**Kick-off: waiter robot with one tray**

A firm that rents equipment to restaurants and event halls wants a waiter robot: a friendly figure with a face and a voice that carries a dish to a table, offers it to the guest and drives home once it is lifted. Staff choose the table on the robot itself. We plan 200 a year.

Rental units are trucked between sites, knocked by chairs and leaned on by guests.

**Fits the sites**
- Follows magnetic floor tape 30 mm wide and reads 13.56 MHz floor tags, both already laid.
- Carries the firm's catering tray, 408 × 332 × 42 mm, with 10 kg on it and the rim 750 to 1,000 mm above the floor.
- Passes 600 mm gaps between chairs. At a table it has a clear circle of 1.2 m, and offers the tray to either side within 3 s.
- Stands upright in a van with 1.65 m clear height. Two people lift it in, so 65 kg at most without the load.

**Drives**
- At least 0.6 m/s on the level. It also climbs, descends and stands still on ramps of 1:12.
- 24 V, to suit the firm's chargers; 60 W average; five hours on a charge.
- Notices feet and chair legs ahead.

**Survives people**
- A guest leans on the tray's front with 200 N, whichever way it is offered. Nothing may break, and the robot may not tip.
- A hand strikes the emergency stop with 150 N. The robot then halts within 0.3 m on the level, even if one contact has failed.
- A drink spilled over the figure must not reach the electrics.
- The firm's technician changes a battery, wheel or circuit board on site with hand tools.

We are a general metal and plastics shop. We have no laminating room, so no hand lay-up, and we buy motors and sensors in.

The designer's answer:

**What the dining room does to the robot**

I aim at 50 kg, but the pieces add up to about 57 kg, an estimate until one is weighed. So I count 67 kg with the dish.
- Ramp: 67 × 9.81 / 12 = 55 N, plus about 13 N of rolling drag at 2%.
- Lean: 200 N on the front of the tray's support, 438 mm from the turning axis, with 98 N of payload at 298 mm. That tilts the figure with 200 × 0.438 + 98 × 0.298 = 117 N m.

The lean governs the layout.

**1. Only the figure turns at the table**

Turning the whole robot on its wheels would swing the tape sensor in the nose off a 30 mm tape, which it must then find again. So the base stays on the tape and the figure turns 90° each way. The tray's corners sweep a radius of 495 mm.

**2. Six firm feet under a 522 mm base**

Two driven wheels lie on the turning axis, 423 mm apart, with four swivel castors around them.

Soft-sprung wheels would leave only the castors as firm feet. The side tipping line, taken at the castors' swivels, would then lie 119 mm from the axis, and the lean plus payload (200 × 0.319 + 98 × 0.179 = 81 N m) would beat the weight (57 × 9.81 × 0.119 = 67 N m). Rigid wheels would hang in the air at a ramp's foot, where the axle needs 223/12 × 147/370 = 7.4 mm of drop.

So each wheel sits on a swing arm that rests against a hard stop on the level and can drop 10 mm. On the tray's side the nearest tipping line, from tyre to front castor, is now 185 mm out. Off its stop, a spring of about 29 N still keeps 29 × 157/95 + 21 N of arm weight, about 70 N, on the tyre.

A wider base would tip later, but 522 mm leaves only 39 mm each side in a 600 mm gap.

**3. Heavy batteries, kept low**

Five hours at 60 W is 300 Wh. Two sealed lead-acid blocks of 12 V 20 Ah in series hold 480 Wh nominal. Lithium could save some 8 kg, but would take 8 × 9.81 × 0.185 = 15 N m from the moment that keeps the robot upright. The blocks stand before and behind the axis on the chassis.

**4. Wheel drives that spare the gearbox**

The ramp needs 68 N × 0.075 m / 2 = 2.6 N m per wheel. The gear motor gives 2.7 rated and 5.4 peak. Starting uphill at 0.5 m/s² takes 3.8. At 110 rpm without load, a 150 mm wheel runs 0.86 m/s.

In a lean one tyre may carry half of everything, (67 × 9.81 + 200) / 2 = 430 N. On the gearbox's own 8 mm shaft, 53 mm out, that is 23 N m and about 450 MPa, too much for plain C45. So a 15 mm axle runs in two 6202 bearings in an aluminium carrier, and the motor's keyed shaft only turns it.

Spring-applied brakes give 5 N m at each wheel, together 133 N against 55 N on the ramp. Power holds them open, so the stop button or a broken lead closes them.

**5. A turntable for the lean**

A crossed roller bearing, 55 × 120 × 15 mm, takes the tilt. On its 85 mm roller circle that is 2 × 117 / 0.085 = 2.8 kN, and the weight adds some 0.2 kN, against 29.5 kN static.

Accelerating the loaded figure, about 1.7 kg m², to full speed in half a second takes some 4 N m. A 3 N m motor through gears of 20 and 100 teeth is rated 13.5 N m at the figure and turns it at 72°/s. A separate bearing takes the pinion's side load.

Two cables rise through the gear's 44 mm bore. They twist over about half a metre, between clips under the deck and a tie on a frame post, so their plugs feel none of it. A screw in a curved slot limits the turn.

**6. Steel arms inside plastic arms**

Nothing asks the arms to move, so they are rigid. A bent steel tube, 25 × 2 mm, runs from each shoulder to the hand. With the lean in the middle, each carries (200 × 0.483 + 98 × 0.343) / 2 = 65 N m: 85 MPa in the plain tube and about 105 at its locating hole, against 235 yield. At a front corner one arm may take the whole lean, 200 × 0.483 + 98 × 0.343 / 2 = 113 N m, or about 180 MPa at that hole. ABS covers carry nothing.

At that shoulder, two 6 mm dowels 34 mm apart take 113 / 0.034 = 3.3 kN each, or 118 MPa in shear. A stainless frame joins the hands under the tray, and tabs keep the tray in place.

**7. A skin that forms, drains and opens**

Without lay-up, large shells are either injection moulded or vacuum formed. At 200 a year, tools for mouldings up to 630 mm tall don't pay their way, so the shells are 3 mm formed ABS. That asks for draft, mostly 3°, and halves that part at skirt, torso and head. Routed ribs bridge the seams.

At the waist a rim laps 7.5 mm inside the torso. An 8 mm kerb rings the opening of the hem ring below the skirt, and a roof covers each of the two boards in the base with its fuse. Two rear skirt panels come off for service.

**8. Finding the way and stopping**

An eight-point magnetic sensor sits in the nose, and a tag reader in an open bay of the chassis. Two infrared sensors beside the tray see the dish lifted. A touch panel on the back takes the table and holds the voice module; red lamps make the face. Three ultrasonic sensors look ahead 102 mm above the floor. The emergency stop has two contacts. In the model one drops the motor relay and closes the brakes, and the other only disables the motor bridges. They must go in series, in one feed that holds the relay in, the brakes open and the bridges enabled. Then either contact closes the brakes, and a relay that sticks can't drive on against them.

**Making**

- Vacuum formed: ABS shells and skirt panels; smoked acrylic visor.
- Moulded ABS: ears, forearms and nose housing, which are small.
- Laser cut and bent: steel chassis (6 mm), swing arms and frame plates; stainless tray frame.
- Routed and bent hot: ABS drip shields.
- Welded: table, posts, waist plate, shoulder beam and neck post.
- Turned or milled: axles, bearing carriers, shoulder discs and blocks. Gears are hobbed in C45.
- Investment cast: aluminium hands.
- Sawn: pillars, rods, neck and upper arms.
- Bought: gear motors with encoders, wheels, castors, bearings, batteries, sensors, touch panel, switches and tray.

**Assembly**

1. Castors, spring posts and wheel drives go on the chassis.
2. Pillars, batteries, lids and boards follow. Set both wheel stops on a level plate.
3. Add the turntable, then the base shell and drip shields.
4. Bolt on the welded frame with its hem ring; fit junction board and shoulders.
5. Fit skirt, chest, neck and head.
6. Hang the arms, fit the tray frame, then tighten the arm clamps.
7. Plug in the back's leads and close it last.

Service: the skirt panels and a drip shield open the base's boards and fuses. With the seam strip and its lid off, a battery lifts out through the hem ring; the front one needs the figure turned half round. With the base raised 150 mm, a wheel slides off its axle and drops through a slot.

**Check against the brief**

- Tape and tags: met by the chosen sensors; reading on site to be tested.
- Table choice, voice and lifted dish: to be tested.
- Tray and rim height: met, 880 mm.
- 600 mm gap: met, 522 mm with the figure facing ahead.
- 1.2 m circle: met, 990 mm.
- Tray to either side in 3 s: met, about 1.8 s for 90°.
- Van height: met, 1,500 mm.
- 65 kg: met on the estimate of 57 kg; to be weighed. Grips for the two people who lift it aren't in the model yet.
- 0.6 m/s: met. Level driving needs about 0.5 N m per wheel, which costs under a tenth of 0.86 m/s.
- Ramp 1:12: the brakes hold 133 N against 55, but the tyres must grip too, so standing still is to be tested. So is descending, where each motor holds back (55 − 13) × 0.075 / 2 = 1.6 N m. Climbing is to be tested: it takes 2.6 of the 2.7 N m rated if drag stays at 2%, the tyres must grip at the ramp's foot, and the nose clears it by under 4 mm.
- 24 V: met, with two 12 V blocks in series; the firm must still be asked whether its chargers suit lead-acid. 60 W and five hours: to be tested.
- Feet and chair legs: to be tested.
- 10 kg and 200 N, strength: arm tubes and dowels have margin; hands, tray frame and shoulder flange to be proof-loaded.
- 200 N, tipping: missed at the worst place. With the figure turned about 60° and the robot's own weight taken on the axis, lean, payload and the far wheel's spring make 51 + 11 + 26 = 88 N m against 103 from the weight. On a front corner of the rim, with castors swivelled inward, it is 99 against 98, so the far feet lift. The four castors must move toward the corners of a squarer base, still 522 mm wide, until no tipping line is nearer than 200 mm: that corner then gives 59 + 8 + 28 = 95 N m against 112. The empty tray, its frame and the hands, about 3.8 kg, may take 3.8 × 9.81 × 0.29 = 11 N m off the 112, so the lean is to be tested on the new base.
- 150 N on the stop: missed if the push lasts. The button faces back, and 150 × 0.97 = 145 N m beats the 57 × 9.81 × 0.223 = 125 N m with which the weight holds over the front castors. So the button must face up on a ledge at the back, where a push bears down between the feet; the ledge has to be designed, and ledge and seal are to be tested. The blow itself is to be tested too; a 2 mm aluminium plate spreads it.
- Halt in 0.3 m: 0.86² / (2 × 133/67) = 0.19 m if the tyres grip; to be tested.
- One failed contact: missed as modelled. With one contact for the brakes and the other for the bridges, a failure of the first lets the robot roll on for 0.86² / (2 × 13/67) = 1.9 m. In series, as they must be wired, either one closes the brakes, which leaves the same 0.86² / (2 × 133/67) = 0.19 m if the tyres grip; that halt is to be tested with each contact bridged in turn.
- Spills: not shown. The junction board lies bare under the torso's open seam, so it needs a roof too; then the whole figure is to be tested.
- Site service: met; a wheel also needs blocks under the base.
- Trucking and knocks from chairs: to be tested on a built robot.

Two more weak spots can't stay. The rear castors stand only 147 mm behind the axis, where the weight holds with 82 N m and the wheels' springs take off 21. So a backward shove of about 55 N at the shoulder ((82 − 21) / 1.107) lifts the front castors, and about 75 N (82 / 1.107) tips the robot once both wheels hang free. The rear castors must stand further back: with their tipping line at 200 mm, the front ones lift at (112 − 28) / 1.107 = 76 N and the robot tips at 112 / 1.107 = 101 N, and how much more a guest's shove asks has still to be settled. The wheels may then need more than 10 mm of drop. The tray also leads the obstacle sensors by about 130 mm with nothing watching at its height, and the tape already lies, perhaps close to seats. So range sensors under the tray's front edge must look ahead and stop the robot. Their number, their fixing and the way of their leads through an arm still have to be worked out, and their reach is to be tested.

The model that follows still has the old feet, stop button and stop wiring, no eyes at the tray, no roof over the junction board and no grips for lifting. All six hold up its release.

design.py (build123d, millimetres) builds the pieces and their assembly, and ends with product, the parts list, where each made piece names the folder of its shop programs. Its other words: bodies: what moves as one, the first standing still; joins: how the copies of a body hold; joints: a tree, each at 0 in the pose drawn; stops: copies that meet at the end of a range; couples: gears, screws, belts and cables; rolls: how it runs on the floor; springs: their two ends; cables: drawn only; order: each copy with the way it comes from, and how far; show: about six seconds of the product at work; along: threaded on before the wire is fixed; in_place: wound, tied or threaded where it sits; carries: the load of its use; yearly: how many are made in a year; spec: the ratings, loads, sizes and flows of such a product; turn: leaves its place by turning; drives: what moves each axis; tools: tool points with their payload; tolerances: datums, sizes and fits that matter, by piece. Part 1 of 4:

FILE: design.py
"""Waitress robot: a figure with a tray, which turns on a base that follows a magnetic tape."""

import math
from bisect import bisect
from functools import cache
from itertools import accumulate

from build123d import *


# ---- Shells. The figure faces -y and turns about z ----
WALL = 3
DRAFT = 3
RUN_OUT, PAST = 25, 4  # a formed skin runs on past its open ends and past its parting
SEAM_GAP, GLUE_GAP, SPLIT = 0.5, 0.15, 0.15  # two halves each stop short of their parting by the split
HEM_Z, HIP_Z, WAIST_Z = 188, 640, 820
UPSTAND_FOOT, UPSTAND_W, UPSTAND_PLAY = 2, 5, 1  # a rim on the skirt laps inside the torso, and turns spills back out of the waist's seam
SPINE_Y = 45  # the plane of neck and shoulders; torso and head part there with an open seam
# Sections: z, half width, front, back, fullness of the front and of the back
SKIRT = [(HEM_Z, 231, -229, 229, 2, 2), (250, 224, -222, 222, 2.1, 2), (400, 205, -202, 204, 2.9, 2.1), (520, 187, -182, 190, 3.4, 2.3),
         (640, 164, -154, 176, 3.6, 2.6), (730, 144, -125, 160, 3.7, 2.9), (775, 129, -110, 132, 3.7, 3.4), (WAIST_Z, 111, -100, 98, 3.7, 4.4)]
TORSO = [(WAIST_Z, 111, -100, 95, 5, 3), (880, 111, -103, 109, 5, 3.3), (950, 122, -115, 120, 5.2, 3.5), (1020, 139, -130, 130, 5.4, 3.5),
         (1075, 147, -137, 137, 5.4, 3.5), (1105, 147, -126, 140, 5.2, 3.5), (1130, 145, -97, 141, 5, 3.5), (1160, 137, -37, 139, 4.8, 3.5),
         (1185, 121, 13, 130, 4.6, 3.5), (1195, 105, 33, 105, 4.4, 3.5), (1200, 82, 43, 52, 4.2, 3.5)]
PANEL_GAP, PANEL_TOP = 0.4, 726
PANEL_EDGE = [(-142, HEM_Z + SEAM_GAP), (-122, 235), (-96, 285), (-73, 340), (-63, 400), (-66, 480), (-68, 540), (-56, 590), (-30, 635), (5, 672), (45, 702),
              (85, 720), (125, PANEL_TOP)]  # y, z
PANEL_SCREW_Z, PANEL_SCREW_ANGLES = (330, 675), (120, 135)
SEAM_W, SEAM_TOP, SEAM_ROOF, SEAM_TONGUE, SEAM_SOCKET = 34, 634, 4.5, (9, 14), 14  # a strip behind the panels' seam
SEAM_SCREW_X, SEAM_SCREW_Z = 10, (225, 380, 520)
HOOKS, HOOK_NECK, HOOK_HEAD, HOOK_L, HOOK_WINDOW, HOOK_LIFT = [(-92, 232), (-38, 500)], 14, 24, 7.5, 34, 10  # y, z behind the panels' front edges
RING_Z, RING_R, RING_OPENING, RING_EDGE = 126, 250, 186, 6
KERB_R, KERB_H = 213, 8  # round the hem ring's opening, against what runs in under the hem
LIP_T = 4
LIP_EDGE = [(128, HEM_Z + 6), (118, 217), (103, 236), (60, 245), (0, 248)]  # x, z
CHEST_SLOPE, CHEST_POINT = 26.5, (0, 44, 1201.5)  # the plane that the collar lies on
COLLAR_W, COLLAR_L = 88, 130
NECK_D, NECK_Z, NECK_L = 100, 1168, 77
HEAD_R, HEAD_Z, HEAD_SHIFT = 138, 1362, 3  # each half is a little less than a hemisphere, for draft
VISOR_T, VISOR_TOP, VISOR_BOTTOM, VISOR_BACK = 2, 94, -101, 34
VISOR_EDGE = [(0, 82), (55, 76), (98, 57), (123, 22), (115, -18), (89, -55), (50, -78), (0, -86)]  # x, z from the head's centre
EAR_D, EAR_X, EAR_T = 68, 143, 8.3
EAR_BOSS, EAR_BOSS_L, EAR_STUD_L, EAR_INSERT_DEPTH = 10, 12, 12, 10
MICROPHONE_HOLE = (122, -22, 50)  # one ahead of each ear: x, z from the head's centre, and forward
BACK_TILT, BACK_Y, BACK_WALL = 7.4, 97, 2.7  # skimmed flat for the controls on the back
RIB_T, RIB_W, RIB_CORNER = 10, 28, 4  # ribs that bridge the seams

# ---- Base. Its sizes run along its own axes, and its nose points to -y ----
BODY_TURN = 8
BASE_Z, BASE_TOP, BASE_R, BASE_DRAFT, BASE_EDGE, BASE_OPENING = 15, 122, 261, 3, 8, 224
NOSE_R, NOSE_Y, NOSE_BLEND = 150, -187, 500
HOUSING_W, HOUSING_R, HOUSING_Z, HOUSING_OUT, HOUSING_WALL, HOUSING_EDGE = 104, 36, 54, 12, 2.5, 12
HOUSING_SCREWS, GUIDE_SCREWS, GUIDE_Z, GUIDE_PORT = (-7, 23), 60, -24, (0, 8)
GUIDE_SIZE = (84, 14, 14)  # eight Hall elements at 10 mm
SONAR_D, SONAR_Z, SONAR_ANGLES = 18, 102, (-36, 0, 36)
SONAR_SCREWS, SONAR_SCREWS_IN = 15, 16  # two heads on the nose, above each sensor
SONAR_HOLDER, SONAR_PILOT = (30, 32), 2.3
SHELL_SCREW_Z, SHELL_SCREW_NOSE, SHELL_SCREW_REAR = 45, 30, 160
BUTTON_D, SOCKET_D, SWITCH_Z, SWITCH_ANGLE = 22, 16, 92, 168

# ---- Chassis and wheel drives ----
PLATE_T = 5
HORN_R, EDGE_BREAK = 2, 0.3  # corners and cut edges of chassis and tray carrier, which hands meet
CHASSIS_Z, CHASSIS_T, CHASSIS_INSET = 19, 6, 17
FLOOR_Z = CHASSIS_Z + CHASSIS_T
WHEEL_D, WHEEL_W, WHEEL_WEB, TYRE_T, TYRE_EDGE = 150, 25, 6, 11, 4
AXLE_Z = WHEEL_D / 2
MOTOR_X = 158  # face of the gearbox, and inside of the swing arm
ARM_X = MOTOR_X + PLATE_T
BEARING_BORE, BEARING_D, BEARING_W, BEARING_X = 15, 35, 11, 177  # 6202
BEARING_PRESS, SEAT_LEAD_IN = 0.01, 0.5  # interference of a pressed bearing ring, and the taper from the wheel's seat up to the bearings'
HUB_X, HUB_L = BEARING_X + 2 * BEARING_W, 17
CARRIER_D, CARRIER_FLANGE, CARRIER_FLANGE_T, CARRIER_PCD, CARRIER_LIP = 46, 74, 12, 60, 2
CARRIER_RECESS, CARRIER_RECESS_L, CARRIER_LIP_D = 42, 5, 30
CIRCLIP_D, CIRCLIP_W = 37, 1.6  # groove of DIN 472
COLLAR_D, COLLAR_X, SOCKET_L, CHIP_HOLE_D, CHIP_HOLE_Z = 20, 162, 19, 4, 17
MOTOR_KEY_W, MOTOR_KEY_L, MOTOR_KEY_Z, MOTOR_KEY_DEPTH, MOTOR_KEYWAY = 3, 14, 12, 1.8, 1.4  # form A of DIN 6885, in the size that such gear motors have
KEY_W, KEY_L, KEY_X, KEY_DEPTH = 5, 12, 208, 3  # DIN 6885 A
PIVOT_Y, PIVOT_Z, PIVOT_D, PIVOT_L, BUSH_D, BUSH_L, BUSH_FLANGE = -95, 60, 16, 30, 18, 12, 24
PIVOT_BLOCK, PIVOT_SCREWS, PIVOT_COLLAR_D, PIVOT_COLLAR_T, PIVOT_BORE, PIVOT_EYE_R = (27.5, 50, 50), 34, 24, 3, 8.2, 25
# A wheel slides 17 outward off its axle, and then drops out: the chassis has an open slot for that, and the top of the base a notch under the hem ring.
WHEEL_SLOT, WHEEL_NOTCH = (194, 79), (248, 64)  # x of the slot's inner edge, radius of the notch, and their half lengths
# On a level floor each swing arm stands against its cap, so that the tyre is a firm foot; the spring only makes it follow a dip.
SWING = (-6, 0)  # degrees: a wheel drops 10
SPRING_X, SPRING_Y, SPRING_Z, SPRING_D, SPRING_WIRE, SPRING_COILS, SPRING_FITTED, SPRING_FREE = 136, 62, 97, 24, 1.6, 10, 40, 90
SPRING_POST_D, SPRING_GUIDE_D, SPRING_CAP_D, SPRING_CAP_T, SPRING_SLEEVE_D, SPRING_TAB, SPRING_SLOT = 16, 10, 24, 3, 19, 30, (18.5, 11.5)
SETTING_PITCH, SETTING_NUT, SETTING_RANGE = 1, 5, 3  # two thin nuts M10 x 1, locked on each other, set a cap so far up or down
FRONT_CASTOR, FRONT_CASTOR_ANGLE, REAR_CASTOR_R, REAR_CASTOR_ANGLE = (88, -223), 50, 204, 44
CASTOR_H, CASTOR_D, CASTOR_TRAIL, CASTOR_HOLES, CASTOR_ROOM = 70, 50, 23, 48, 51
BRIDGE_T, BRIDGE_W, BRIDGE_SPAN, BRIDGE_FOOT, BRIDGE_SCREWS = 3, 62, 55, 77, (138, 36)
BATTERY, BATTERY_Y = (181, 77, 167), 103  # 12 V 20 Ah block, with its posts toward the middle of the base
POLE_D, POLE_H, BOOT_D, BOOT_H, BOOT_ANGLE = 12, 6, 20, 14, 45
HOLDER_T, HOLDER_H, TIE_X, TIE_L = 1.5, 22, 97, 170.5
LEADS_D, LEADS_Z, READER_TIE_Z = 9, 160, 122  # leads that are tied to a battery's rod
PAD, PAD_AT = (30, 48, 5), (67, 12)  # soft foam, squeezed by 1.5
LID_T, LID_Y, LID_W = 2, 111, 96
LID_Z = FLOOR_Z + HOLDER_T + TIE_L
BOARD, BOARD_HOLES, BOARD_T, BOARD_LIFT = (160, 90), (150, 80), 1.6, 10
SHIELD_T, SHIELD_LIFT, SHIELD_LIP = 2, 70, 12  # a roof over each board and fuse
SHIELD_EDGE = [(144, 72), (144, 108), (86, 158)]  # x, y of its flat; it passes the hem ring's opening
SHIELD_LIPS = [(63.5, 272), (166, 136)]  # y and length of the edge that is turned up, and of the one that is turned down
# Upright sockets of the two boards: x, and the long edge (-1 toward the middle of the base)
SOCKET_INSET = 9.2
DRIVE_PLUGS = {"right brake": (-66, -1), "right motor": (-54, -1), "link": (-26, -1), "stop": (4.5, -1), "turn motor": (22, -1), "left motor": (54, -1), "left brake": (66, -1),
               "chassis": (-60, 1), "charger": (-40, 1), "battery": (0, 1), "switch": (40, 1)}
CONTROL_PLUGS = {"left encoder": (-56, -1), "turn encoder": (-42, -1), "figure": (-18, -1), "link": (19.5, -1), "home": (46, -1), "right encoder": (58.5, -1),
                 "reader": (-46, 1), "left sonar": (-31, 1), "guide": (-8, 1), "middle sonar": (15, 1), "right sonar": (31, 1)}
# Gear motors: diameter, lengths of gearbox, motor and shaft, boss, bolt circle, thread and its depth
WHEEL_MOTOR, TURN_MOTOR, MOTOR_SHAFT, MOTOR_FLAT, ENCODER_L = (42, 50, 67, 22, 25, 32, 4, 8), (36, 39.5, 57, 20, 22, 28, 3, 7), 8, 7, 14
BRAKE_D, BRAKE_L = 40, 18  # behind the encoder of each wheel motor
READER_AT, READER, READER_SCREWS = (0, 195), (56, 40, 12), 70
READER_BAY, READER_STRAP = (120, 146), (134, 16, 4)  # width and front edge of a bay that is open behind, so that no steel rings the reader's coil; screws, width and thickness of the strap across it
FUSE_AT, FUSE_SCREWS, FUSE_WING = (118, 75), 44, 24  # on each battery's lid, beside its plus post
EARTH_AT, EARTH_LUG_T = (-108, 82), 0.8

# ---- Turntable ----
PILLAR_D, PILLAR_L, PILLARS = 20, 240, (140, 84)
DECK_Z, DECK, DECK_HOLE = FLOOR_Z + PILLAR_L, (236, 124), 91
SLEW_Z, SLEW_BORE, SLEW_D, SLEW_W, SLEW_PITCH, SLEW_INNER_PCD, SLEW_OUTER_PCD, SLEW_SINK = DECK_Z + PLATE_T, 55, 120, 15, 85, 65, 105, 5.4
MODULE, GEAR_TEETH, PINION_TEETH, BACKLASH = 1.5, 100, 20, 0.1
GEAR_Z, GEAR_HUB_D, GEAR_HUB, GEAR_W, GEAR_SPIGOT, GEAR_PILOT_D, CABLE_BORE = SLEW_Z + SLEW_W, 78, 4, 8, 4, 52, 44
GEAR_CENTRES = MODULE * (GEAR_TEETH + PINION_TEETH) / 2
PINION_Z, PINION_HUB_D, PINION_HUB, PINION_W, PINION_SCREW, PINION_STEP_D, SET_SCREW = SLEW_Z - 2, 20, 18, 9.5, 6, 23, 6
SUPPORT_D, SUPPORT_H, SUPPORT_RECESS, SUPPORT_RECESS_L, SUPPORT_LIP_D, SUPPORT_PCD = 54, 15, 36, 4, 29.5, 45
SUPPORT_BEARING_D, SUPPORT_BEARING_W = 32, 7  # 6804
TURN_RANGE, STOP_SLOT, STOP_ANGLES = 90, 11, (-183, 93)  # one way the slot is longer, so that the figure can be turned half round for service
HOME_AT = (-100, 18)
TRUNK_D, CLIP_AT = 7, (10, 52)  # a clip under the deck grips each of the two cables that twist with the figure
CLIP_W, CLIP_T, CLIP_LINER, CLIP_SCREW, CLIP_LEGS = 12, 0.8, 1.5, 12, 1.8

# ---- Frame of the figure ----
TABLE_Z = GEAR_Z + GEAR_HUB + GEAR_W
POST, POST_WALL, POST_ACCESS = 20, 2, 10
FRONT_POST, REAR_POST, POST_LAND, FRAME_HOLE = (45, -42), (70, 60), 7, 60
SPOKE_W, TAB_W, ROD_AF, ROD_THREAD = 24, 16, 10, 14
WAIST_PLATE_Z, BEAM_Z, BEAM_T, BEAM_BEND, NECK_POST_L = 700, 1050, 6, 10, 275
BUNDLE_D, BUNDLE_Z = 14.5, 800
RING_HANGERS, RING_HANGER_R = (60, -60, 120, -120), 197  # the table's spokes leave the room above both batteries free
SKIRT_RIB_SCREWS = [(120, 330), (102, 675)]  # x, z
TORSO_RIB_SCREWS, HEAD_RIB_SCREWS = (865, 980), (1275, 1315)
BACK_SCREW_X, BACK_SCREW_UP = 78, 205
SCREEN_UP, SCREEN, SCREEN_BODY, SCREEN_SCREWS = 250, (140, 100, 6), (116, 76, 30), (128, 88)
SCREEN_PLUGS, SCREEN_SOCKET = {"supply": (44, 26, 13), "microphone": (-22, 26, 8), "speaker": (-22, -28, 8)}, 6  # x, y and width of the sockets in its back; their depth
BUTTONS_UP, BUTTON_PITCH, SPEAKER_UP, SPEAKER_SCREWS, GRILLE_PITCH = 150, 46, 78, 53, 9
RELEASE_AT, STOP_AT, BUTTON_AT = BUTTONS = [(k * BUTTON_PITCH, BUTTONS_UP) for k in (-1, 0, 1)]
BUTTON_PLATE = (148, 56, 2)
JUNCTION, JUNCTION_HOLES, JUNCTION_AT = (70, 56), (60, 46), (70, 42)  # a board on the shoulder beam, where the figure's leads plug in
JUNCTION_PLUGS = {"trunk": (-4, -20), "stop in": (-24, -8), "stop": (-24, 6), "release": (-20, 19), "face": (-4, -7), "button": (-4, 6), "panel": (-4, 19), "near tray": (22, -7), "far tray": (22, 6)}
FACE_BOARD, FACE_HOLES, FACE_LIFT, FACE_PLUG, LAMP_LEADS = (136, 126), (124, 100), 80, (0, -14), 2.54
MASK_R, MASK_T = 130, 3
LUG, LUG_PCD = (24, 36), 240  # deep, wide

# ---- Shoulders, arms and tray ----
SHOULDER_Z, FLANGE_X, DISC_D, DISC_T = 1107, 130, 84, 20
FLANGE, FLANGE_GRID, BLOCK_PCD, COUNTERBORE, CABLE_WAY = (88, 40, 30), (28, 62), 50, (11, 6.5), (-33, 0)  # width, height above the axis and corner
DOWEL_D, DOWEL_L, DOWEL_PITCH, DOWEL_OUT = 6, 35, 34, 5  # two run through each disc, into flange and block
CAP_X = FLANGE_X + DISC_T
CAP_W, CAP_H, CAP_DEPTH, CAP_CORNER, CAP_RETURN = 106, 113, 88, 6, 27
CHEEK_T, COVER_T, COVER_INSET, COVER_SCREWS = 4, 2, 4, (30, 68)
BLOCK, CLAMP_SCREWS, SLIT, CABLE_HOLE, LOCATOR_Z, LOCATOR_HOLE = (95, 48, 50), (86, 26), 2, 10, 13, 5.2
TUBE_X, TUBE_D, TUBE_WALL, TUBE_Z, TUBE_BEND, TUBE_REACH, TUBE_CHAMFER = 216, 25, 2, 820, 55, 300, 0.5
ARM_YAW, ARM_ROLL = 2.5, 3
ELBOW_Z, MITRE, FOREARM_DROP = 848, 33, 8
UPPER_ARM_D, UPPER_ARM_L = 75, 230
FOREARM_L, ELBOW_R, WRIST_R, FOREARM_WALL = 266, 42, 27.5, 2.5
HAND = [(22, 0, 27, 23.5), (50, 2, 29, 19.5), (80, 4.5, 28, 16), (105, 6.5, 24, 13), (122, 7.5, 18, 10), (132, 8, 8, 4.5)]  # from the wrist: forward, up, half width, half height
HAND_SCREWS, HAND_PORT = (290, 330), 308  # forward of the shoulder
HAND_SPIGOT, HAND_TAPER, HAND_GATE = 10, 9, 32  # length and taper of the spigot in the forearm, and the casting's gate on its end
TRAY, TRAY_Y, TRAY_Z, TRAY_T, TRAY_RIM, TRAY_TAPER = (408, 332, 42), -298, 838, 0.7, 10, 10
HOLD_T, HOLD_BAR, HOLD_STRIP, HOLD_TAB_Z = 3, (-237, -347), 20, 868
HOLD_FRAME, HOLD_RAIL, SIDE_TAB, SIDE_TAB_Y, SENSOR_TAB = (356, 280), 24, 196, -310, 24  # under the tray
TRAY_SENSOR, TRAY_SENSOR_X, TRAY_SENSOR_Y, TRAY_SENSOR_Z, TRAY_SENSOR_SCREWS = (22, 14, 24), 235, (-249, -335), 886, 10
FAR = 2000

# The face: x, z of each lamp from the head's centre, in strings of eight
EYE_X = 37
BROW = [(5 * k, 54 - 4.6 * abs(k)) for k in range(-4, 5)] + [(5 * k, 48.5 - 4.6 * abs(k)) for k in range(3, -4, -1)]
EYE = [(-13, 22), (-9, 27), (-3, 31), (3, 31), (9, 27), (13, 22), (9, 16), (3, 13), (-3, 13), (-9, 16), (-2.6, 22), (2.6, 22)]
MOUTH = [(-23, -36), *[(5 * k - 17.5, -41) for k in range(8)], (23, -36), *[(12.5 - 5 * k, -47) for k in range(6)]]
LAMPS = [(side * EYE_X + x, z) for side in (-1, 1) for x, z in BROW] + [(side * EYE_X + x, z) for side in (-1, 1) for x, z in EYE] + MOUTH

LOW = (Align.CENTER, Align.CENTER, Align.MIN)
HIGH = (Align.CENTER, Align.CENTER, Align.MAX)
UP, DOWN, FRONT, BACK, LEFT, RIGHT = Vector(0, 0, 1), Vector(0, 0, -1), Vector(0, -1, 0), Vector(0, 1, 0), Vector(1, 0, 0), Vector(-1, 0, 0)
SIDES = (1, -1)  # the robot's left, then its right
CLEAR = {3: 3.4, 4: 4.5, 5: 5.5, 6: 6.6, 8: 9}
PITCH = {3: 0.5, 4: 0.7, 5: 0.8, 6: 1, 8: 1.25}


def sin(degrees):
    return math.sin(math.radians(degrees))


def cos(degrees):
    return math.cos(math.radians(degrees))


def tan(degrees):
    return math.tan(math.radians(degrees))


def grid(size, x=0, y=0):
    """The four corners of a rectangle about x, y."""
    return [(x + i * size[0] / 2, y + j * size[1] / 2) for i in (-1, 1) for j in (-1, 1)]


def circle_of(diameter, count, start=0):
    return [(diameter / 2 * cos(start + 360 * k / count), diameter / 2 * sin(start + 360 * k / count)) for k in range(count)]


def heading(angle):
    """The level direction so many degrees from the front toward +x."""
    return Vector(sin(angle), -cos(angle), 0)


def at(point, z_dir=UP, x_dir=None):
    """A place whose z points along z_dir."""
    z_dir = Vector(z_dir).normalized()
    return Location(Plane(point, x_dir or (LEFT if abs(z_dir.Z) > 0.99 else UP.cross(z_dir)), z_dir))


def room(low, high):
    """The box between two corners."""
    return Solid.make_box(*(b - a for a, b in zip(low, high)), Plane(low))


def horns(sketch):
    """The sharp corners that stand out from an outline."""
    face, found = sketch.face(), []
    for corner in face.outer_wire().vertices():
        a, b = (edge % 0 if (edge @ 0 - Vector(corner)).length < 0.01 else -(edge % 1) for edge in face.outer_wire().edges() if edge.distance_to(corner) < 0.01)
        if a.get_angle(b) < 135 and face.is_inside(Vector(corner) + (a + b) / 2):
            found.append(corner)
    return found


def cut_edges(plate):
    """Where the two sides of a bent plate meet its outline and windows."""
    sides, beside, found = list(plate.faces().sort_by(SortBy.AREA)[-2:]), {}, []
    for face in plate.faces():
        for edge in face.edges():
            beside.setdefault(edge, []).append(face)
    for side in sides:
        for edge in side.edges().filter_by(lambda edge: not edge.is_closed):
            other = next(face for face in beside[edge] if face != side)
            if other.normal_at(edge @ 0.5).get_angle(side.normal_at(edge @ 0.5)) > 1:
                found.append(edge)
            elif other not in sides:
                sides.append(other)
    return found


def tapped_hole(d, depth):
    """A blind thread, with its core hole three pitches deeper."""
    Cylinder(d / 2, depth, align=HIGH, mode=Mode.SUBTRACT)
    Cylinder((d - PITCH[d]) / 2, depth + 3 * PITCH[d], align=HIGH, mode=Mode.SUBTRACT)


def turned(*profile):
    """The solid of an outline of diameters and heights about z."""
    with BuildPart() as body:
        with BuildSketch(Plane.XZ):
            Polygon(*[(d / 2, z) for d, z in profile], align=None)
        revolve(axis=Axis.Z)
    return body.part


def tab(point, normal, face_z, thick, width, beyond, neck, radius=None, corner=3):
    """A tab bent from the face at face_z of a level plate. Its outer side lies through point, it ends so far beyond that, and its neck runs back into the plate."""
    point, normal, radius = Vector(point), Vector(normal), radius or thick
    way, out = UP if point.Z > face_z else DOWN, Vector(normal.X, normal.Y).normalized()
    angle = 90 + math.degrees(math.asin(normal.dot(way)))
    rise = abs(point.Z - face_z) - radius
    run = (radius + thick + rise * cos(angle)) / sin(angle)
    leg = run * cos(angle) + rise * sin(angle) + beyond
    with BuildPart() as bent:
        with BuildSketch(Plane(point - out * run - way * (rise + radius), out, out.cross(way))):
            with BuildLine():
                inner, outer = JernArc((0, 0), (1, 0), radius, angle), JernArc((0, -thick), (1, 0), radius + thick, angle)
                Polyline(inner @ 1, inner @ 1 + inner % 1 * leg, outer @ 1 + inner % 1 * leg, outer @ 1)
                Polyline((0, 0), (-neck, 0), (-neck, -thick), (0, -thick))
            make_face()
        extrude(amount=width / 2, both=True)
        across = [edge for edge in bent.edges().filter_by(GeomType.LINE) if abs((edge % 0).dot(normal)) > 0.999]
        fillet(sorted(across, key=lambda edge: edge.center().dot(way))[-2:], corner)
    return bent.part


# ---------------------------------------------------------------- skins


def even(rows, count):
    """Rows at even steps, on curves that pass through the given ones and never overshoot them."""
    steps = [math.hypot(b[0] - a[0], max(abs(v - u) for u, v in zip(a[1:4], b[1:4]))) for a, b in zip(rows, rows[1:])]
    rates = [[(v - u) / h for u, v in zip(a, b)] for a, b, h in zip(rows, rows[1:], steps)]
    slopes = [rates[0], *([2 * p * q / (p + q) if p * q > 0 else 0 for p, q in zip(a, b)] for a, b in zip(rates, rates[1:])), rates[-1]]
    ends, out = [0, *accumulate(steps)], []
    for i in range(count):
        s = i * ends[-1] / (count - 1)
        k = min(bisect(ends, s), len(steps)) - 1
        t, h = (s - ends[k]) / steps[k], steps[k]
        out.append([(1 + 2 * t) * (1 - t) ** 2 * a + t * (1 - t) ** 2 * h * p + t * t * (3 - 2 * t) * b + t * t * (t - 1) * h * q for a, b, p, q in zip(rows[k], rows[k + 1], slopes[k], slopes[k + 1])])
    return out


def run_out(row, inner):
    """A row that carries the shape straight on past an open end."""
    return [a + (a - b) * RUN_OUT / abs(row[0] - inner[0]) for a, b in zip(row[:4], inner)] + list(row[4:])


def quarter(half, depth, power, parting, count=12):
    """A quarter of a section, from the parting to the centre line; it leans in by the draft."""
    side = math.copysign(1, depth - parting)
    start = parting - side * PAST
    fine = [(cos(k / 4) ** (2 / power), sin(k / 4) ** (2 / power)) for k in range(360)] + [(0, 1)]
    run = [0, *accumulate(math.dist(a, b) for a, b in zip(fine, fine[1:]))]
    points = []
    for j in range(count + 1):
        s = run[-1] * j / count
        i = min(bisect(run, s), len(fine) - 1) - 1
        u, v = (a + (b - a) * (s - run[i]) / (run[i + 1] - run[i]) for a, b in zip(fine[i], fine[i + 1]))
        points.append(((half - tan(DRAFT) * abs(depth - start) * v) * u, start + (depth - start) * v))
    return points


@cache
def skin(body, half, out=0.0):
    """The solid "front", "back" or "side" half of the "skirt" or "torso", with its surface moved out along the normal."""
    rows, parting = (SKIRT, 0) if body == "skirt" else (TORSO, SPINE_Y)
    rows = [run_out(rows[0], rows[1]), *rows, *([run_out(rows[-1], rows[-2])] if body == "skirt" else [])]
    lines = []
    for z, width, y0, y1, n0, n1 in even(rows, 36):
        front, back = quarter(width, y0, n0, parting), quarter(width, y1, n1, parting)
        if half == "side":
            line = [(-back[-2][0], y1 + 2.2), (0, y1 + 0.9), *back[-2:0:-1], (width - tan(DRAFT) * 2 * PAST, parting), *front[1:]]  # draft at the seam behind
        else:
            line = front + [(-x, y) for x, y in front[-2::-1]] if half == "front" else [(-x, y) for x, y in back] + back[-2::-1]
        lines.append([Vector(x, y, z) for x, y in line])
    sections = []
    for k, line in enumerate(lines):
        above, below = lines[min(k + 1, len(lines) - 1)], lines[max(k - 1, 0)]
        points = [p + (above[j] - below[j]).cross(line[min(j + 1, len(line) - 1)] - line[max(j - 1, 0)]).normalized() * out for j, p in enumerate(line)]
        if k in (0, len(lines) - 1):
            points = [Vector(p.X, p.Y, points[len(points) // 2].Z) for p in points]
        sections.append(Wire([Edge.make_spline(points, parameters=list(range(len(points)))), Edge.make_line(points[-1], points[0])]))
    return Solid.make_loft(sections)


def on_skin(solid, start, way):
    """Where a ray from inside leaves a skin, and the outward normal there."""
    face = solid.faces().sort_by(SortBy.AREA)[-1]
    point, normal = max(face.find_intersection_points(Axis(start, way)), key=lambda hit: (hit[0] - Vector(start)).dot(Vector(way)))
    return point, normal * math.copysign(1, normal.dot(Vector(way)))


@cache
def panel_seat(z, side, out):
    """A screw of a skirt panel: its place on the surface that lies out from the skirt, and its axis."""
    point, normal = on_skin(skin("skirt", "side", PANEL_GAP), (0, 0, z), heading(PANEL_SCREW_ANGLES[PANEL_SCREW_Z.index(z)]))
    return handed(side, point + normal * (out - PANEL_GAP), normal)


def handed(side, *vectors):
    """What lies at the left, on either side."""
    return [Vector(side * vector.X, vector.Y, vector.Z) for vector in vectors]


@cache
def seam_seats(side):
    """The screws along a panel's rear edge: place on its inside, and axis."""
    return [handed(side, *on_skin(skin("skirt", "side", PANEL_GAP), (SEAM_SCREW_X, 0, z), BACK)) for z in SEAM_SCREW_Z]


@cache
def hook_seats(side):
    """The hooks of a panel: place on its inside, and axis."""
    return [handed(side, *on_skin(skin("skirt", "side", PANEL_GAP), (0, y, z), LEFT)) for y, z in HOOKS]


def hook_windows():
    """A hook's head passes the middle of its window, and its neck then drops to the lower edge."""
    rise = (HOOK_WINDOW - HOOK_NECK) / 2 - 0.2
    return [((at(point, normal) * Pos(0, rise)).position, normal, HOOK_WINDOW) for side in SIDES for point, normal in hook_seats(side)]


BACK_FLAT = Plane((0, BACK_Y, WAIST_Z), RIGHT, (0, cos(BACK_TILT), -sin(BACK_TILT)))  # its y runs up the back
BACK_HOLES = ([(side * BACK_SCREW_X, BACK_SCREW_UP, CLEAR[5]) for side in (-1, 1)] + [(*place, BUTTON_D + 0.3) for place in BUTTONS]
              + [(x, y, CLEAR[3]) for x, y in grid(SCREEN_SCREWS, 0, SCREEN_UP) + grid((SPEAKER_SCREWS,) * 2, 0, SPEAKER_UP)]
              + [(x, y + SPEAKER_UP, 5) for x, y in [(0, 0)] + circle_of(2 * GRILLE_PITCH, 6) + circle_of(4 * GRILLE_PITCH, 12)])


def behind(plane, offset=0):
    """All that lies behind a plane."""
    return Solid.make_box(FAR, FAR, FAR, Plane(plane.from_local_coords((-FAR / 2, -FAR / 2, offset - FAR)), plane.x_dir, plane.z_dir))


def bore(point, way, diameter, depth=20):
    """A drill's room through a wall at that point."""
    return Solid.make_cylinder(diameter / 2, depth, Plane(Vector(point) - Vector(way).normalized() * depth / 2, z_dir=way))


UPSTAND_Z = WAIST_Z - UPSTAND_FOOT


def make_skirt_front():
    with BuildPart() as shell:
        add(skin("skirt", "front") & room((-FAR, -FAR, HEM_Z + SEAM_GAP), (FAR, -SPLIT, UPSTAND_Z - GLUE_GAP)))
        add(skin("skirt", "front", -WALL), mode=Mode.SUBTRACT)
        add([bore(*window) for window in hook_windows()], mode=Mode.SUBTRACT)
    return shell.part


def make_hip():
    """The white back of the skirt, whose lower edge lies under the panels."""
    with BuildPart() as shell:
        add(skin("skirt", "back") & room((-FAR, SPLIT, HIP_Z), (FAR, FAR, UPSTAND_Z - GLUE_GAP)))
        add(skin("skirt", "back", -WALL), mode=Mode.SUBTRACT)
        add([bore(*panel_seat(PANEL_SCREW_Z[1], side, 0), CLEAR[5]) for side in (-1, 1)], mode=Mode.SUBTRACT)
    return shell.part


def waist_outline(row, parting, inset=0):
    """A whole section of the skirt or the torso."""
    _, width, y0, y1, n0, n1 = row
    left = quarter(width - inset, y0 + inset, n0, parting)[:0:-1] + [(width - inset - PAST * tan(DRAFT), parting)] + quarter(width - inset, y1 - inset, n1, parting)[1:]
    with BuildSketch() as outline:
        with BuildLine():
            Spline(left + [(-x, y) for x, y in left[-2:0:-1]], periodic=True)
        make_face()
    return outline.sketch


def upstand_outlines(end):
    """The foot and the rim of the front (-1) or the rear (1) upstand."""
    below, top = SKIRT[-2:]
    edge = [a + (b - a) * UPSTAND_FOOT / (top[0] - below[0]) for a, b in zip(top, below)]
    inset, outlines = WALL + UPSTAND_PLAY, []
    for outside in (waist_outline(edge, 0), waist_outline(TORSO[0], SPINE_Y, inset)):
        with BuildSketch() as outline:
            add(outside)
            add(waist_outline(TORSO[0], SPINE_Y, inset + UPSTAND_W), mode=Mode.SUBTRACT)
            with Locations((0, end * (SPLIT + FAR / 2))):
                Rectangle(FAR, FAR, mode=Mode.INTERSECT)
        outlines.append(outline.sketch.face())
    return outlines


def upstand(end):
    """Its foot is bonded on the skirt's top edge, and painted with it."""
    foot, rim = upstand_outlines(end)
    with BuildPart() as part:
        extrude(foot, UPSTAND_FOOT, dir=UP)
        extrude(rim, RIB_T, dir=UP)
    return part.part


def make_front_upstand():
    return upstand(-1)


def make_rear_upstand():
    return upstand(1)


def panel_edge():
    return Edge.make_spline([Vector(*point) for point in PANEL_EDGE], [Vector(0.4, 1).normalized(), Vector(1, 0)])


@cache
def make_left_skirt_panel():
    """Half of the blue back of the skirt, which comes off for boards, fuses and batteries."""
    with BuildPart() as shell:
        with BuildSketch(Plane.YZ.offset(SEAM_GAP)):
            with BuildLine():
                add(panel_edge())
                Polyline(PANEL_EDGE[-1], (BASE_R, PANEL_TOP), (BASE_R, HEM_Z + SEAM_GAP), PANEL_EDGE[0])
            make_face()
        extrude(amount=BASE_R, dir=LEFT)
        add(skin("skirt", "side", PANEL_GAP + WALL), mode=Mode.INTERSECT)
        add(skin("skirt", "side", PANEL_GAP), mode=Mode.SUBTRACT)
        add([bore(*seat, CLEAR[5]) for seat in [panel_seat(z, 1, 0) for z in PANEL_SCREW_Z] + seam_seats(1)], mode=Mode.SUBTRACT)
    return shell.part


def make_right_skirt_panel():
    return mirror(make_left_skirt_panel(), Plane.YZ)


HOOK_NECK_L, HOOK_RIM = PANEL_GAP + WALL + 0.1, 1.5


def make_panel_hook():
    """It is bonded inside a panel at z = 0. As the panel drops, its cone draws the front edge onto the skirt."""
    return turned((0, 0), (HOOK_NECK, 0), (HOOK_NECK, -HOOK_NECK_L), (HOOK_HEAD, HOOK_RIM - HOOK_L), (HOOK_HEAD, -HOOK_L), (0, -HOOK_L))


@cache
def seam_place():
    """On the ridge of the seam strip, at the hem: y runs up the back, and z points out of it."""
    low, high = (seam_seats(1)[k][0] + Vector(-SEAM_SCREW_X, SEAM_SCREW_X * tan(SEAM_ROOF) - gap, 0) for k, gap in ((0, 0.25), (1, 0.1)))
    up = (high - low).normalized()
    return Location(Plane(low + up * (HEM_Z - low.Z) / up.Z, RIGHT, RIGHT.cross(up)))


def seam_inserts():
    """The mouths of the strip's inserts, in line with the panels' screws."""
    roofs = [Plane(seam_place() * Rot(0, -side * SEAM_ROOF, 0)) for side in SIDES]
    return [at(point - normal * (roof.to_local_coords(point).Z + 0.04), normal) for side, roof in zip(SIDES, roofs) for point, normal in seam_seats(side)]


def seam_outline():
    tongue, foot, top = SEAM_TONGUE[0] / 2, -SEAM_TONGUE[1], SEAM_TOP - HEM_Z
    half = [(tongue, foot), (tongue, 5), (SEAM_W / 2, 15), (SEAM_W / 2, top)]
    with BuildSketch() as outline:
        Polygon(*half, *[(-x, y) for x, y in reversed(half)], align=None)
        fillet(outline.vertices(), RIB_CORNER)
    return outline.sketch


def make_seam_strip():
    """Both panels are screwed to its roof, and its tongue stands in the hem ring."""
    with BuildPart() as strip:
        extrude(seam_outline(), RIB_T, dir=DOWN)
        for side in SIDES:
            add(behind(Plane(Rot(0, side * SEAM_ROOF, 0))), mode=Mode.INTERSECT)
        with Locations(*[seam_place().inverse() * place for place in seam_inserts()]):
            Cylinder(3, 3 * RIB_T, mode=Mode.SUBTRACT)  # for inserts M5
    return strip.part


def seam_socket():
    return (seam_place() * Pos(0, 0, -RIB_T / 2)).position, seam_place().y_axis.direction, SEAM_SOCKET


@cache
def lip_axis():
    """The leaning cylinder that the lip is bent on: its plane, with x toward the front, and its radius."""
    low, middle, high, side = (on_skin(skin("skirt", "front"), (x, 0, z), FRONT)[0] for x, z in ((0, HEM_Z), (0, 215), (0, LIP_EDGE[-1][1]), (105, 215)))
    along, sag = (high - low).normalized(), side.Y - middle.Y
    radius = round((side.X ** 2 + sag ** 2) / (2 * sag)) + 6
    out = LEFT.cross(along)
    return Plane(middle + out * (0.75 - radius), out, along), radius


def make_lip():
    plane, radius = lip_axis()
    with BuildPart(mode=Mode.PRIVATE) as outline:
        with BuildSketch(Plane.XZ):
            with BuildLine():
                top = Spline(LIP_EDGE + [(-x, z) for x, z in LIP_EDGE[-2::-1]])
                Polyline(top @ 1, ((top @ 1).X, HEM_Z + SEAM_GAP), ((top @ 0).X, HEM_Z + SEAM_GAP), top @ 0)
            make_face()
        extrude(amount=BASE_R, dir=FRONT)
    drum = Solid.make_cylinder(radius, 300, Plane(plane.origin - plane.z_dir * 150, -plane.x_dir, plane.z_dir)).faces().filter_by(GeomType.CYLINDER)[0]
    with BuildPart() as lip:
        thicken((drum & outline.part).faces()[0], LIP_T)
    return lip.part


TORSO_BORES = [((0, SPINE_Y, 1185), UP, NECK_D + 2 * GLUE_GAP, 50)] + [((side * 138, SPINE_Y, SHOULDER_Z), LEFT * side, DISC_D + 2, 30) for side in (-1, 1)]


def make_torso_front():
    with BuildPart() as shell:
        add(skin("torso", "front") & room((-FAR, -FAR, WAIST_Z + SEAM_GAP), (FAR, SPINE_Y - SPLIT, FAR)))
        add(skin("torso", "front", -WALL), mode=Mode.SUBTRACT)
        add([bore(*hole) for hole in TORSO_BORES], mode=Mode.SUBTRACT)
    return shell.part


def screen_window():
    with BuildSketch() as window:
        with Locations((0, SCREEN_UP)):
            RectangleRounded(SCREEN_BODY[0] + 2, SCREEN_BODY[1] + 2, 6.5)
    return window.sketch


def make_torso_back():
    with BuildPart() as shell:
        add(skin("torso", "back") & room((-FAR, SPINE_Y + SPLIT, WAIST_Z + SEAM_GAP), (FAR, FAR, FAR)))
        add(behind(BACK_FLAT), mode=Mode.INTERSECT)
        add(skin("torso", "back", -WALL) & behind(BACK_FLAT, -BACK_WALL), mode=Mode.SUBTRACT)
        add([bore(*hole) for hole in TORSO_BORES], mode=Mode.SUBTRACT)
        extrude(BACK_FLAT * screen_window(), 2 * WALL, both=True, mode=Mode.SUBTRACT)
        add([bore(BACK_FLAT.from_local_coords((x, y)), BACK_FLAT.z_dir, d) for x, y, d in BACK_HOLES], mode=Mode.SUBTRACT)
    return shell.part


def make_collar():
    with BuildPart() as collar:
        with BuildSketch():
            Ellipse(COLLAR_W, COLLAR_L)
            with Locations((0, 1)):
                Ellipse(NECK_D / 2 + SEAM_GAP, (NECK_D / 2 + SEAM_GAP) / cos(CHEST_SLOPE), mode=Mode.SUBTRACT)
            Rectangle(3 * COLLAR_W, COLLAR_L, align=(Align.CENTER, Align.MIN), mode=Mode.SUBTRACT)
        extrude(amount=WALL)
    return collar.part


def make_neck():
    with BuildPart() as neck:
        Cylinder(NECK_D / 2, NECK_L, align=LOW)
        Cylinder(NECK_D / 2 - WALL, NECK_L, align=LOW, mode=Mode.SUBTRACT)
    return neck.part


def dome(radius):
    """The ball of a head shell: its centre lies behind the parting, z = 0."""
    return Solid.make_sphere(radius, Plane((0, 0, -HEAD_SHIFT)))


HEAD_BORES = [((0, 5 - HEAD_R, 0), FRONT, NECK_D + 1, 36)] + [((side * (HEAD_R - 2), 0, 0), LEFT * side, EAR_BOSS + 2, 12) for side in (-1, 1)]
MICROPHONE_WAY = (Vector(*MICROPHONE_HOLE) + UP * HEAD_SHIFT).normalized()
MICROPHONE_BORE = (MICROPHONE_WAY * (HEAD_R - 1) - UP * HEAD_SHIFT, MICROPHONE_WAY, 3, 10)
SOUND_BORES = [(*handed(side, *MICROPHONE_BORE[:2]), *MICROPHONE_BORE[2:]) for side in SIDES]
HEAD_SCREW_BORE = ((0, 0, HEAD_R - HEAD_SHIFT - 1), UP, CLEAR[5], 10)


def visor_edge():
    return Edge.make_spline([Vector(x, z) for x, z in VISOR_EDGE + [(-x, z) for x, z in VISOR_EDGE[-2:0:-1]]], periodic=True)


def make_head_front():
    with BuildPart() as shell:
        add(dome(HEAD_R) & room((-FAR, -FAR, SPLIT), (FAR, FAR, FAR)))
        add(dome(HEAD_R - WALL), mode=Mode.SUBTRACT)
        extrude(Face(Wire([visor_edge()])), HEAD_R, dir=UP, mode=Mode.SUBTRACT)
        add([bore(*hole) for hole in HEAD_BORES + SOUND_BORES], mode=Mode.SUBTRACT)
    return shell.part


def make_head_back():
    with BuildPart() as shell:
        add(dome(HEAD_R) & room((-FAR, -FAR, SPLIT), (FAR, FAR, FAR)))
        add(dome(HEAD_R - WALL), mode=Mode.SUBTRACT)
        add([bore(*hole) for hole in HEAD_BORES + [HEAD_SCREW_BORE]], mode=Mode.SUBTRACT)
    return shell.part


VISOR_R, MICROPHONE_D = HEAD_R - WALL - GLUE_GAP, 6


def make_visor():
    """It is bonded behind the head's opening."""
    with BuildPart() as visor:
        add(dome(VISOR_R) & room((-FAR, VISOR_BOTTOM, VISOR_BACK), (FAR, VISOR_TOP, FAR)))
        add(dome(VISOR_R - VISOR_T), mode=Mode.SUBTRACT)
        add(bore(MICROPHONE_BORE[0], MICROPHONE_WAY, MICROPHONE_D, 16), mode=Mode.SUBTRACT)
    return visor.part


def make_ear():
    """A cup whose stud screws into the head's rib by hand, so that the head can be opened; z = 0 is its outer face."""
    with BuildPart() as ear:
        Cone(EAR_D / 2, EAR_D / 2 - EAR_T * tan(DRAFT), EAR_T, align=HIGH)
        fillet(ear.edges().sort_by(Axis.Z)[-1], 3)
        with Locations((0, 0, -WALL)):
            Cone(EAR_D / 2 - 2, EAR_D / 2 - 2.5, EAR_T - WALL, align=HIGH, mode=Mode.SUBTRACT)
            Cone(EAR_BOSS / 2, EAR_BOSS / 2 + 0.15, EAR_BOSS_L - WALL, align=HIGH)
        fillet(ear.edges().filter_by_position(Axis.Z, -WALL - 0.01, -WALL + 0.01), 0.8)
        with Locations((0, 0, -WALL)):
            Cone(3, 2.93, EAR_BOSS_L - WALL, align=HIGH, mode=Mode.SUBTRACT)  # for an insert M5
    return ear.part


KERB_Z = HEM_Z + KERB_H


def drum(inset=0):
    """The solid of the hem ring, or of the room in it."""
    with BuildPart() as ring:
        with BuildSketch(Plane.XY.offset(RING_Z - PAST)):
            Circle(RING_R + PAST * tan(BASE_DRAFT) - inset)
        extrude(amount=HEM_Z - RING_Z + PAST - inset, taper=BASE_DRAFT)
        with BuildSketch(Plane.XY.offset(HEM_Z - inset)):
            Circle(KERB_R - inset * tan(45 / 2))
        extrude(amount=KERB_H, taper=45)
        crown, foot, shoulder, _ = ring.edges().filter_by(GeomType.CIRCLE).sort_by(SortBy.RADIUS)
        fillet([crown, shoulder], RING_EDGE - inset)
        fillet(foot, WALL + inset)
    return ring.part


RING_HANGER_AT = [(heading(angle).X * RING_HANGER_R, heading(angle).Y * RING_HANGER_R) for angle in RING_HANGERS]


def make_hem_ring():
    with BuildPart() as ring:
        add(drum() & room((-FAR, -FAR, RING_Z), (FAR, FAR, FAR)))
        add(drum(WALL), mode=Mode.SUBTRACT)
        Hole(RING_OPENING, FAR)
        with Locations(*RING_HANGER_AT):
            Hole(CLEAR[5] / 2, FAR)
        add(bore(*seam_socket()), mode=Mode.SUBTRACT)
    return ring.part


def pear(inset):
    """The outline of the base: a circle that blends into the nose."""
    far, near, nose = BASE_R + NOSE_BLEND, NOSE_R + NOSE_BLEND, Vector(0, NOSE_Y)
    y = (far ** 2 - near ** 2 + NOSE_Y ** 2) / (2 * NOSE_Y)
    blends = [Vector(side * math.sqrt(far ** 2 - y ** 2), y) for side in SIDES]
    with BuildSketch() as outline:
        with BuildLine():
            rear = ThreePointArc(blends[0] * (BASE_R - inset) / far, (0, BASE_R - inset), blends[1] * (BASE_R - inset) / far)
            front = ThreePointArc(nose + (blends[1] - nose) * (NOSE_R - inset) / near, nose + FRONT * (NOSE_R - inset), nose + (blends[0] - nose) * (NOSE_R - inset) / near)
            TangentArc(rear @ 1, front @ 0, tangent=rear % 1)
            TangentArc(front @ 1, rear @ 0, tangent=front % 1)
        make_face()
    return outline.sketch


@cache
def tub(inset=0):
    """The solid of the base shell, or of the room in it."""
    with BuildPart() as base:
        loft([Pos(0, 0, z) * pear(inset + (z - BASE_Z) * tan(BASE_DRAFT)) for z in (BASE_Z - PAST, BASE_TOP - inset)], ruled=True)
        fillet(base.edges().group_by(Axis.Z)[-1], BASE_EDGE - inset)
    return base.part


def base_wall(angle, z, inset=0):
    """A place on the base's wall, round the nose or round the back: z points out of the wall, y up it."""
    centre, radius = (Vector(0, NOSE_Y, z), NOSE_R) if abs(angle) < 90 else (Vector(0, 0, z), BASE_R)
    place = at(centre + heading(angle) * (radius - (z - BASE_Z) * tan(BASE_DRAFT)), heading(angle) * cos(BASE_DRAFT) + UP * sin(BASE_DRAFT))
    return place * Pos(0, 0, -inset)


SHELL_SCREW_ANGLES = [side * angle for angle in (SHELL_SCREW_NOSE, SHELL_SCREW_REAR) for side in (-1, 1)]
HOUSING_AT = base_wall(0, HOUSING_Z)
SONAR_HOLDERS = [at(base_wall(angle, SONAR_Z, SONAR_SCREWS_IN).position, heading(angle)) for angle in SONAR_ANGLES]
SONAR_HOLDER_TOP = BASE_TOP - WALL - SONAR_HOLDERS[0].position.Z
SONAR_SCREW_SEATS = [place * at((side * SONAR_SCREWS / 2, SONAR_HOLDER_TOP + WALL, 0), BACK) for place in SONAR_HOLDERS for side in SIDES]
BASE_HOLES = ([(base_wall(angle, SHELL_SCREW_Z), CLEAR[5]) for angle in SHELL_SCREW_ANGLES] + [(base_wall(angle, SONAR_Z), SONAR_D + 0.5) for angle in SONAR_ANGLES]
              + [(base_wall(SWITCH_ANGLE, SWITCH_Z), BUTTON_D + 0.3), (base_wall(-SWITCH_ANGLE, SWITCH_Z), SOCKET_D + 0.2), (HOUSING_AT * Pos(*GUIDE_PORT), CABLE_HOLE + 2)]
              + [(HOUSING_AT * Pos(0, y), CLEAR[5]) for y in HOUSING_SCREWS] + [(place, CLEAR[3]) for place in SONAR_SCREW_SEATS])


def base_opening():
    radius, half = WHEEL_NOTCH
    with BuildSketch() as opening:
        Circle(radius)
        Rectangle(FAR, 2 * half, mode=Mode.INTERSECT)
        Circle(BASE_OPENING)
        fillet(opening.vertices().filter_by(lambda corner: abs(abs(corner.Y) - half) < 0.01), 6)
    return opening.sketch


def make_base_shell():
    with BuildPart() as shell:
        add(tub() & room((-FAR, -FAR, BASE_Z), (FAR, FAR, FAR)))
        add(tub(WALL), mode=Mode.SUBTRACT)
        extrude(base_opening(), FAR, dir=UP, mode=Mode.SUBTRACT)
        add([bore(place.position, place.z_axis.direction, d, 12) for place, d in BASE_HOLES], mode=Mode.SUBTRACT)
    return shell.part


def make_sensor_holder():
    """It hangs under the top of the nose, and steadies an obstacle sensor's barrel; y runs up."""
    with BuildPart() as holder:
        with BuildSketch():
            with Locations((0, SONAR_HOLDER_TOP)):
                RectangleRounded(*SONAR_HOLDER, 2, align=(Align.CENTER, Align.MAX))
            Circle((SONAR_D + 1) / 2, mode=Mode.SUBTRACT)
        extrude(amount=RIB_T / 2, both=True)
        with Locations(*[at((side * SONAR_SCREWS / 2, SONAR_HOLDER_TOP, 0), BACK) for side in SIDES]):
            add(turned((0, 0), (SONAR_PILOT, 0), (SONAR_PILOT, -8), (0, -8 - 0.3 * SONAR_PILOT)), mode=Mode.SUBTRACT)
    return holder.part


HOUSING_BACK = -12  # the housing's blank begins so far inside the nose
GUIDE_SEAT = 4 + GUIDE_SIZE[2]

def housing_body(inset=0):
    """The nose housing's solid, or the room in it; z points forward."""
    radius = HOUSING_R - inset
    with BuildPart() as body:
        with BuildSketch(Plane.YZ):
            with BuildLine():
                crown = CenterArc((0, HOUSING_OUT), radius, DRAFT, 180 - 2 * DRAFT)
                foot = (crown @ 0).X + ((crown @ 0).Y - HOUSING_BACK + inset) * tan(DRAFT)
                Polyline(crown @ 1, (-foot, HOUSING_BACK - inset), (foot, HOUSING_BACK - inset), crown @ 0)
            make_face()
        extrude(amount=HOUSING_W, both=True)
        for side in (-1, 1):
            add(behind(Plane((side * (HOUSING_W / 2 - inset), 0, 0), z_dir=(side * cos(DRAFT), 0, sin(DRAFT)))), mode=Mode.INTERSECT)
        fillet([edge for edge in body.edges() if abs(edge.center().X) > 1 and edge.center().Z > HOUSING_BACK + 1], HOUSING_EDGE - inset)
    return body.part


def nose_drum(grow=0):
    """The base's nose as the housing meets it."""
    radius = NOSE_R - (HOUSING_Z - BASE_Z) * tan(BASE_DRAFT) + 2
    return Solid.make_cylinder(radius + grow, 300, Plane((0, -150, -radius), (1, 0, 0), (0, 1, 0)))


def housing_bosses():
    """Two bosses with inserts for the screws from inside the base, and two for the guide sensor."""
    with BuildPart() as bosses:
        for (x, y), foot, d, pilot in [((0, y), -1, 10, 6.02) for y in HOUSING_SCREWS] + [((side * GUIDE_SCREWS / 2, GUIDE_Z), GUIDE_SEAT, 5.5, 2.3) for side in (-1, 1)]:
            with Locations((x, y, foot)):
                Cone(d / 2, d / 2 + 60 * tan(0.7), 60, align=LOW)
                Cone(pilot / 2, pilot / 2 - 60 * tan(0.5), 60, align=LOW, mode=Mode.SUBTRACT)
    return bosses.part


def make_nose_housing():
    with BuildPart() as housing:
        add(housing_body())
        add(housing_body(HOUSING_WALL) - housing_bosses(), mode=Mode.SUBTRACT)
        add(nose_drum(), mode=Mode.SUBTRACT)
    return housing.part


# ---------------------------------------------------------------- shoulders and arms


def cap_outline(inset=0):
    """The D of a shoulder: x runs outward from its inner side, y up from its axis."""
    radius = CAP_H / 2 - inset
    with BuildSketch() as outline:
        with BuildLine():
            crown = CenterArc((CAP_W - CAP_H / 2, 0), radius, -90, 180)
            Polyline(crown @ 1, (inset, radius), (inset, -radius), crown @ 0)
        make_face()
        fillet(outline.vertices().group_by(Axis.X)[0], CAP_CORNER - inset)
    return outline.sketch


CAP_ARM_BORE = ((TUBE_X - CAP_X - (SHOULDER_Z - 45 - ELBOW_Z) * tan(ARM_ROLL), -CAP_H / 2 + 14, 0), FRONT, UPPER_ARM_D + 4, 44)


def cap_strip():
    """A strip bent hot round the shoulder."""
    with BuildPart() as strip:
        with BuildSketch():
            add(cap_outline())
            add(cap_outline(WALL), mode=Mode.SUBTRACT)
            Rectangle(4 * WALL, CAP_H - 2 * CAP_RETURN, mode=Mode.SUBTRACT)
        extrude(amount=CAP_DEPTH / 2, both=True)
    return strip.part


def make_shoulder_cap():
    with BuildPart() as cap:
        add(cap_strip())
        add(bore(*CAP_ARM_BORE), mode=Mode.SUBTRACT)
    return cap.part


def cap_plate(inset, thick):
    with BuildPart() as plate:
        extrude(cap_outline(inset), thick / 2, both=True)
        with Locations(*[(x, 0) for x in COVER_SCREWS]):
            Hole(CLEAR[4] / 2)
    return plate.part


def make_shoulder_cheek():
    return cap_plate(0, CHEEK_T)


def make_shoulder_cover():
    return cap_plate(COVER_INSET, COVER_T)


FLANGE_SCREWS, BLOCK_SCREWS, DOWELS = grid(FLANGE_GRID), circle_of(BLOCK_PCD, 4, 45), circle_of(DOWEL_PITCH, 2, 90)
DOWEL_PRESS, DOWEL_SLIP = DOWEL_D - 0.02, DOWEL_D + 0.05


def make_shoulder_disc():
    """The block is screwed to it on the bench, from z = 0. That side then goes onto the beam's flange, with screws from outside."""
    with BuildPart() as disc:
        Cylinder(DISC_D / 2, DISC_T, align=LOW)
        chamfer(disc.edges().filter_by(GeomType.CIRCLE), 0.5)
        with Locations(*[at((x, y, DISC_T)) for x, y in FLANGE_SCREWS], *[at((x, y, 0), DOWN) for x, y in BLOCK_SCREWS]):
            CounterBoreHole(CLEAR[6] / 2, COUNTERBORE[0] / 2, COUNTERBORE[1])
        with Locations(*DOWELS):
            Hole(DOWEL_PRESS / 2)
        with Locations(CABLE_WAY):
            Hole(CABLE_HOLE / 2)
    return disc.part


BLOCK_BORE, BLOCK_THREADS, BLOCK_FIT, BLOCK_LEAD_IN = TUBE_X - CAP_X, (9.5, 18), TUBE_D + 0.1, 1
DOWEL_DEPTH = DOWEL_L - DOWEL_OUT - DISC_T + 1
LOCATOR = at((BLOCK_BORE, -BLOCK[1] / 2, LOCATOR_Z), FRONT)


def make_shoulder_block():
    """It clamps the arm's tube, whose height and turn a screw's tip sets; x runs outward from its seat on the disc."""
    length, depth, height = BLOCK
    with BuildPart() as block:
        Box(length, depth, height, align=(Align.MIN, Align.CENTER, Align.CENTER))
        with Locations(*[at((BLOCK_BORE, 0, side * height / 2), UP * side) for side in SIDES]):
            CounterSinkHole(BLOCK_FIT / 2, BLOCK_FIT / 2 + BLOCK_LEAD_IN, counter_sink_angle=90)
        with Locations((BLOCK_BORE, 0, 0)):
            Box(length, SLIT, height, align=(Align.MIN, Align.CENTER, Align.CENTER), mode=Mode.SUBTRACT)
        with Locations(*[at((0, y, z), RIGHT) for y, z in BLOCK_SCREWS]):
            tapped_hole(6, BLOCK_THREADS[1])
        with Locations(*[at((0, y, z), RIGHT) for y, z in DOWELS]):
            Cylinder(DOWEL_SLIP / 2, DOWEL_DEPTH, align=HIGH, mode=Mode.SUBTRACT)
            Cylinder((DOWEL_D - 0.2) / 2, DOWEL_DEPTH + 2, align=HIGH, mode=Mode.SUBTRACT)
        with Locations(LOCATOR):
            Cylinder(2.5, depth / 2, align=HIGH, mode=Mode.SUBTRACT)
        for side in (-1, 1):
            with Locations(*[at((x, side * depth / 2, 0), BACK * side) for x in COVER_SCREWS]):
                tapped_hole(4, BLOCK_THREADS[0])
            with Locations(at((COVER_SCREWS[1], 0, 0), BACK * side)):  # the outer core hole opens into the bore
                Cylinder((4 - PITCH[4]) / 2, depth, align=LOW, mode=Mode.SUBTRACT)
            with Locations(at((CLAMP_SCREWS[0], 0, side * CLAMP_SCREWS[1] / 2), FRONT)):
                Cylinder(3, depth, mode=Mode.SUBTRACT)
                Cylinder(CLEAR[6] / 2, depth, align=LOW, mode=Mode.SUBTRACT)
    return block.part


TUBE_TOP = SHOULDER_Z + BLOCK[2] / 2
# The locating screw enters the upper hole on the left, and the lower one on the right, where the block lies upside down.
TUBE_HOLES = [(UP * (SHOULDER_Z + side * LOCATOR_Z) + heading(side * ARM_YAW) * (TUBE_D - TUBE_WALL) / 2, heading(side * ARM_YAW), LOCATOR_HOLE, 3 * TUBE_WALL) for side in SIDES]


def make_arm_tube():
    with BuildPart() as tube:
        with BuildLine(Plane.YZ):
            FilletPolyline((0, TUBE_TOP), (0, TUBE_Z), (-TUBE_REACH, TUBE_Z), radius=TUBE_BEND)
        with BuildSketch(Plane.XY.offset(TUBE_TOP)):
            Circle(TUBE_D / 2)
            Circle(TUBE_D / 2 - TUBE_WALL, mode=Mode.SUBTRACT)
        sweep()
        chamfer([end.outer_wire().edge() for end in tube.faces().filter_by(GeomType.PLANE)], TUBE_CHAMFER)
        add([bore(*hole) for hole in TUBE_HOLES] + [bore((0, -HAND_SCREWS[0], TUBE_Z), UP, CLEAR[5], 30)], mode=Mode.SUBTRACT)
    return tube.part


# The arm's covers lie about the elbow: the upper arm rises along z, and the forearm drops forward.
FOREARM_WAY = Vector(0, -cos(FOREARM_DROP), -sin(FOREARM_DROP))
MITRE_PLANE = Plane((0, 0, 0), LEFT, (0, sin(MITRE), cos(MITRE)))
FOREARM_PLANE = Plane((0, 0, 0), LEFT, FOREARM_WAY)
FOREARM_MITRE = Plane(FOREARM_PLANE.location.inverse() * MITRE_PLANE.location)
FOREARM_TAPER = (ELBOW_R - WRIST_R) / FOREARM_L
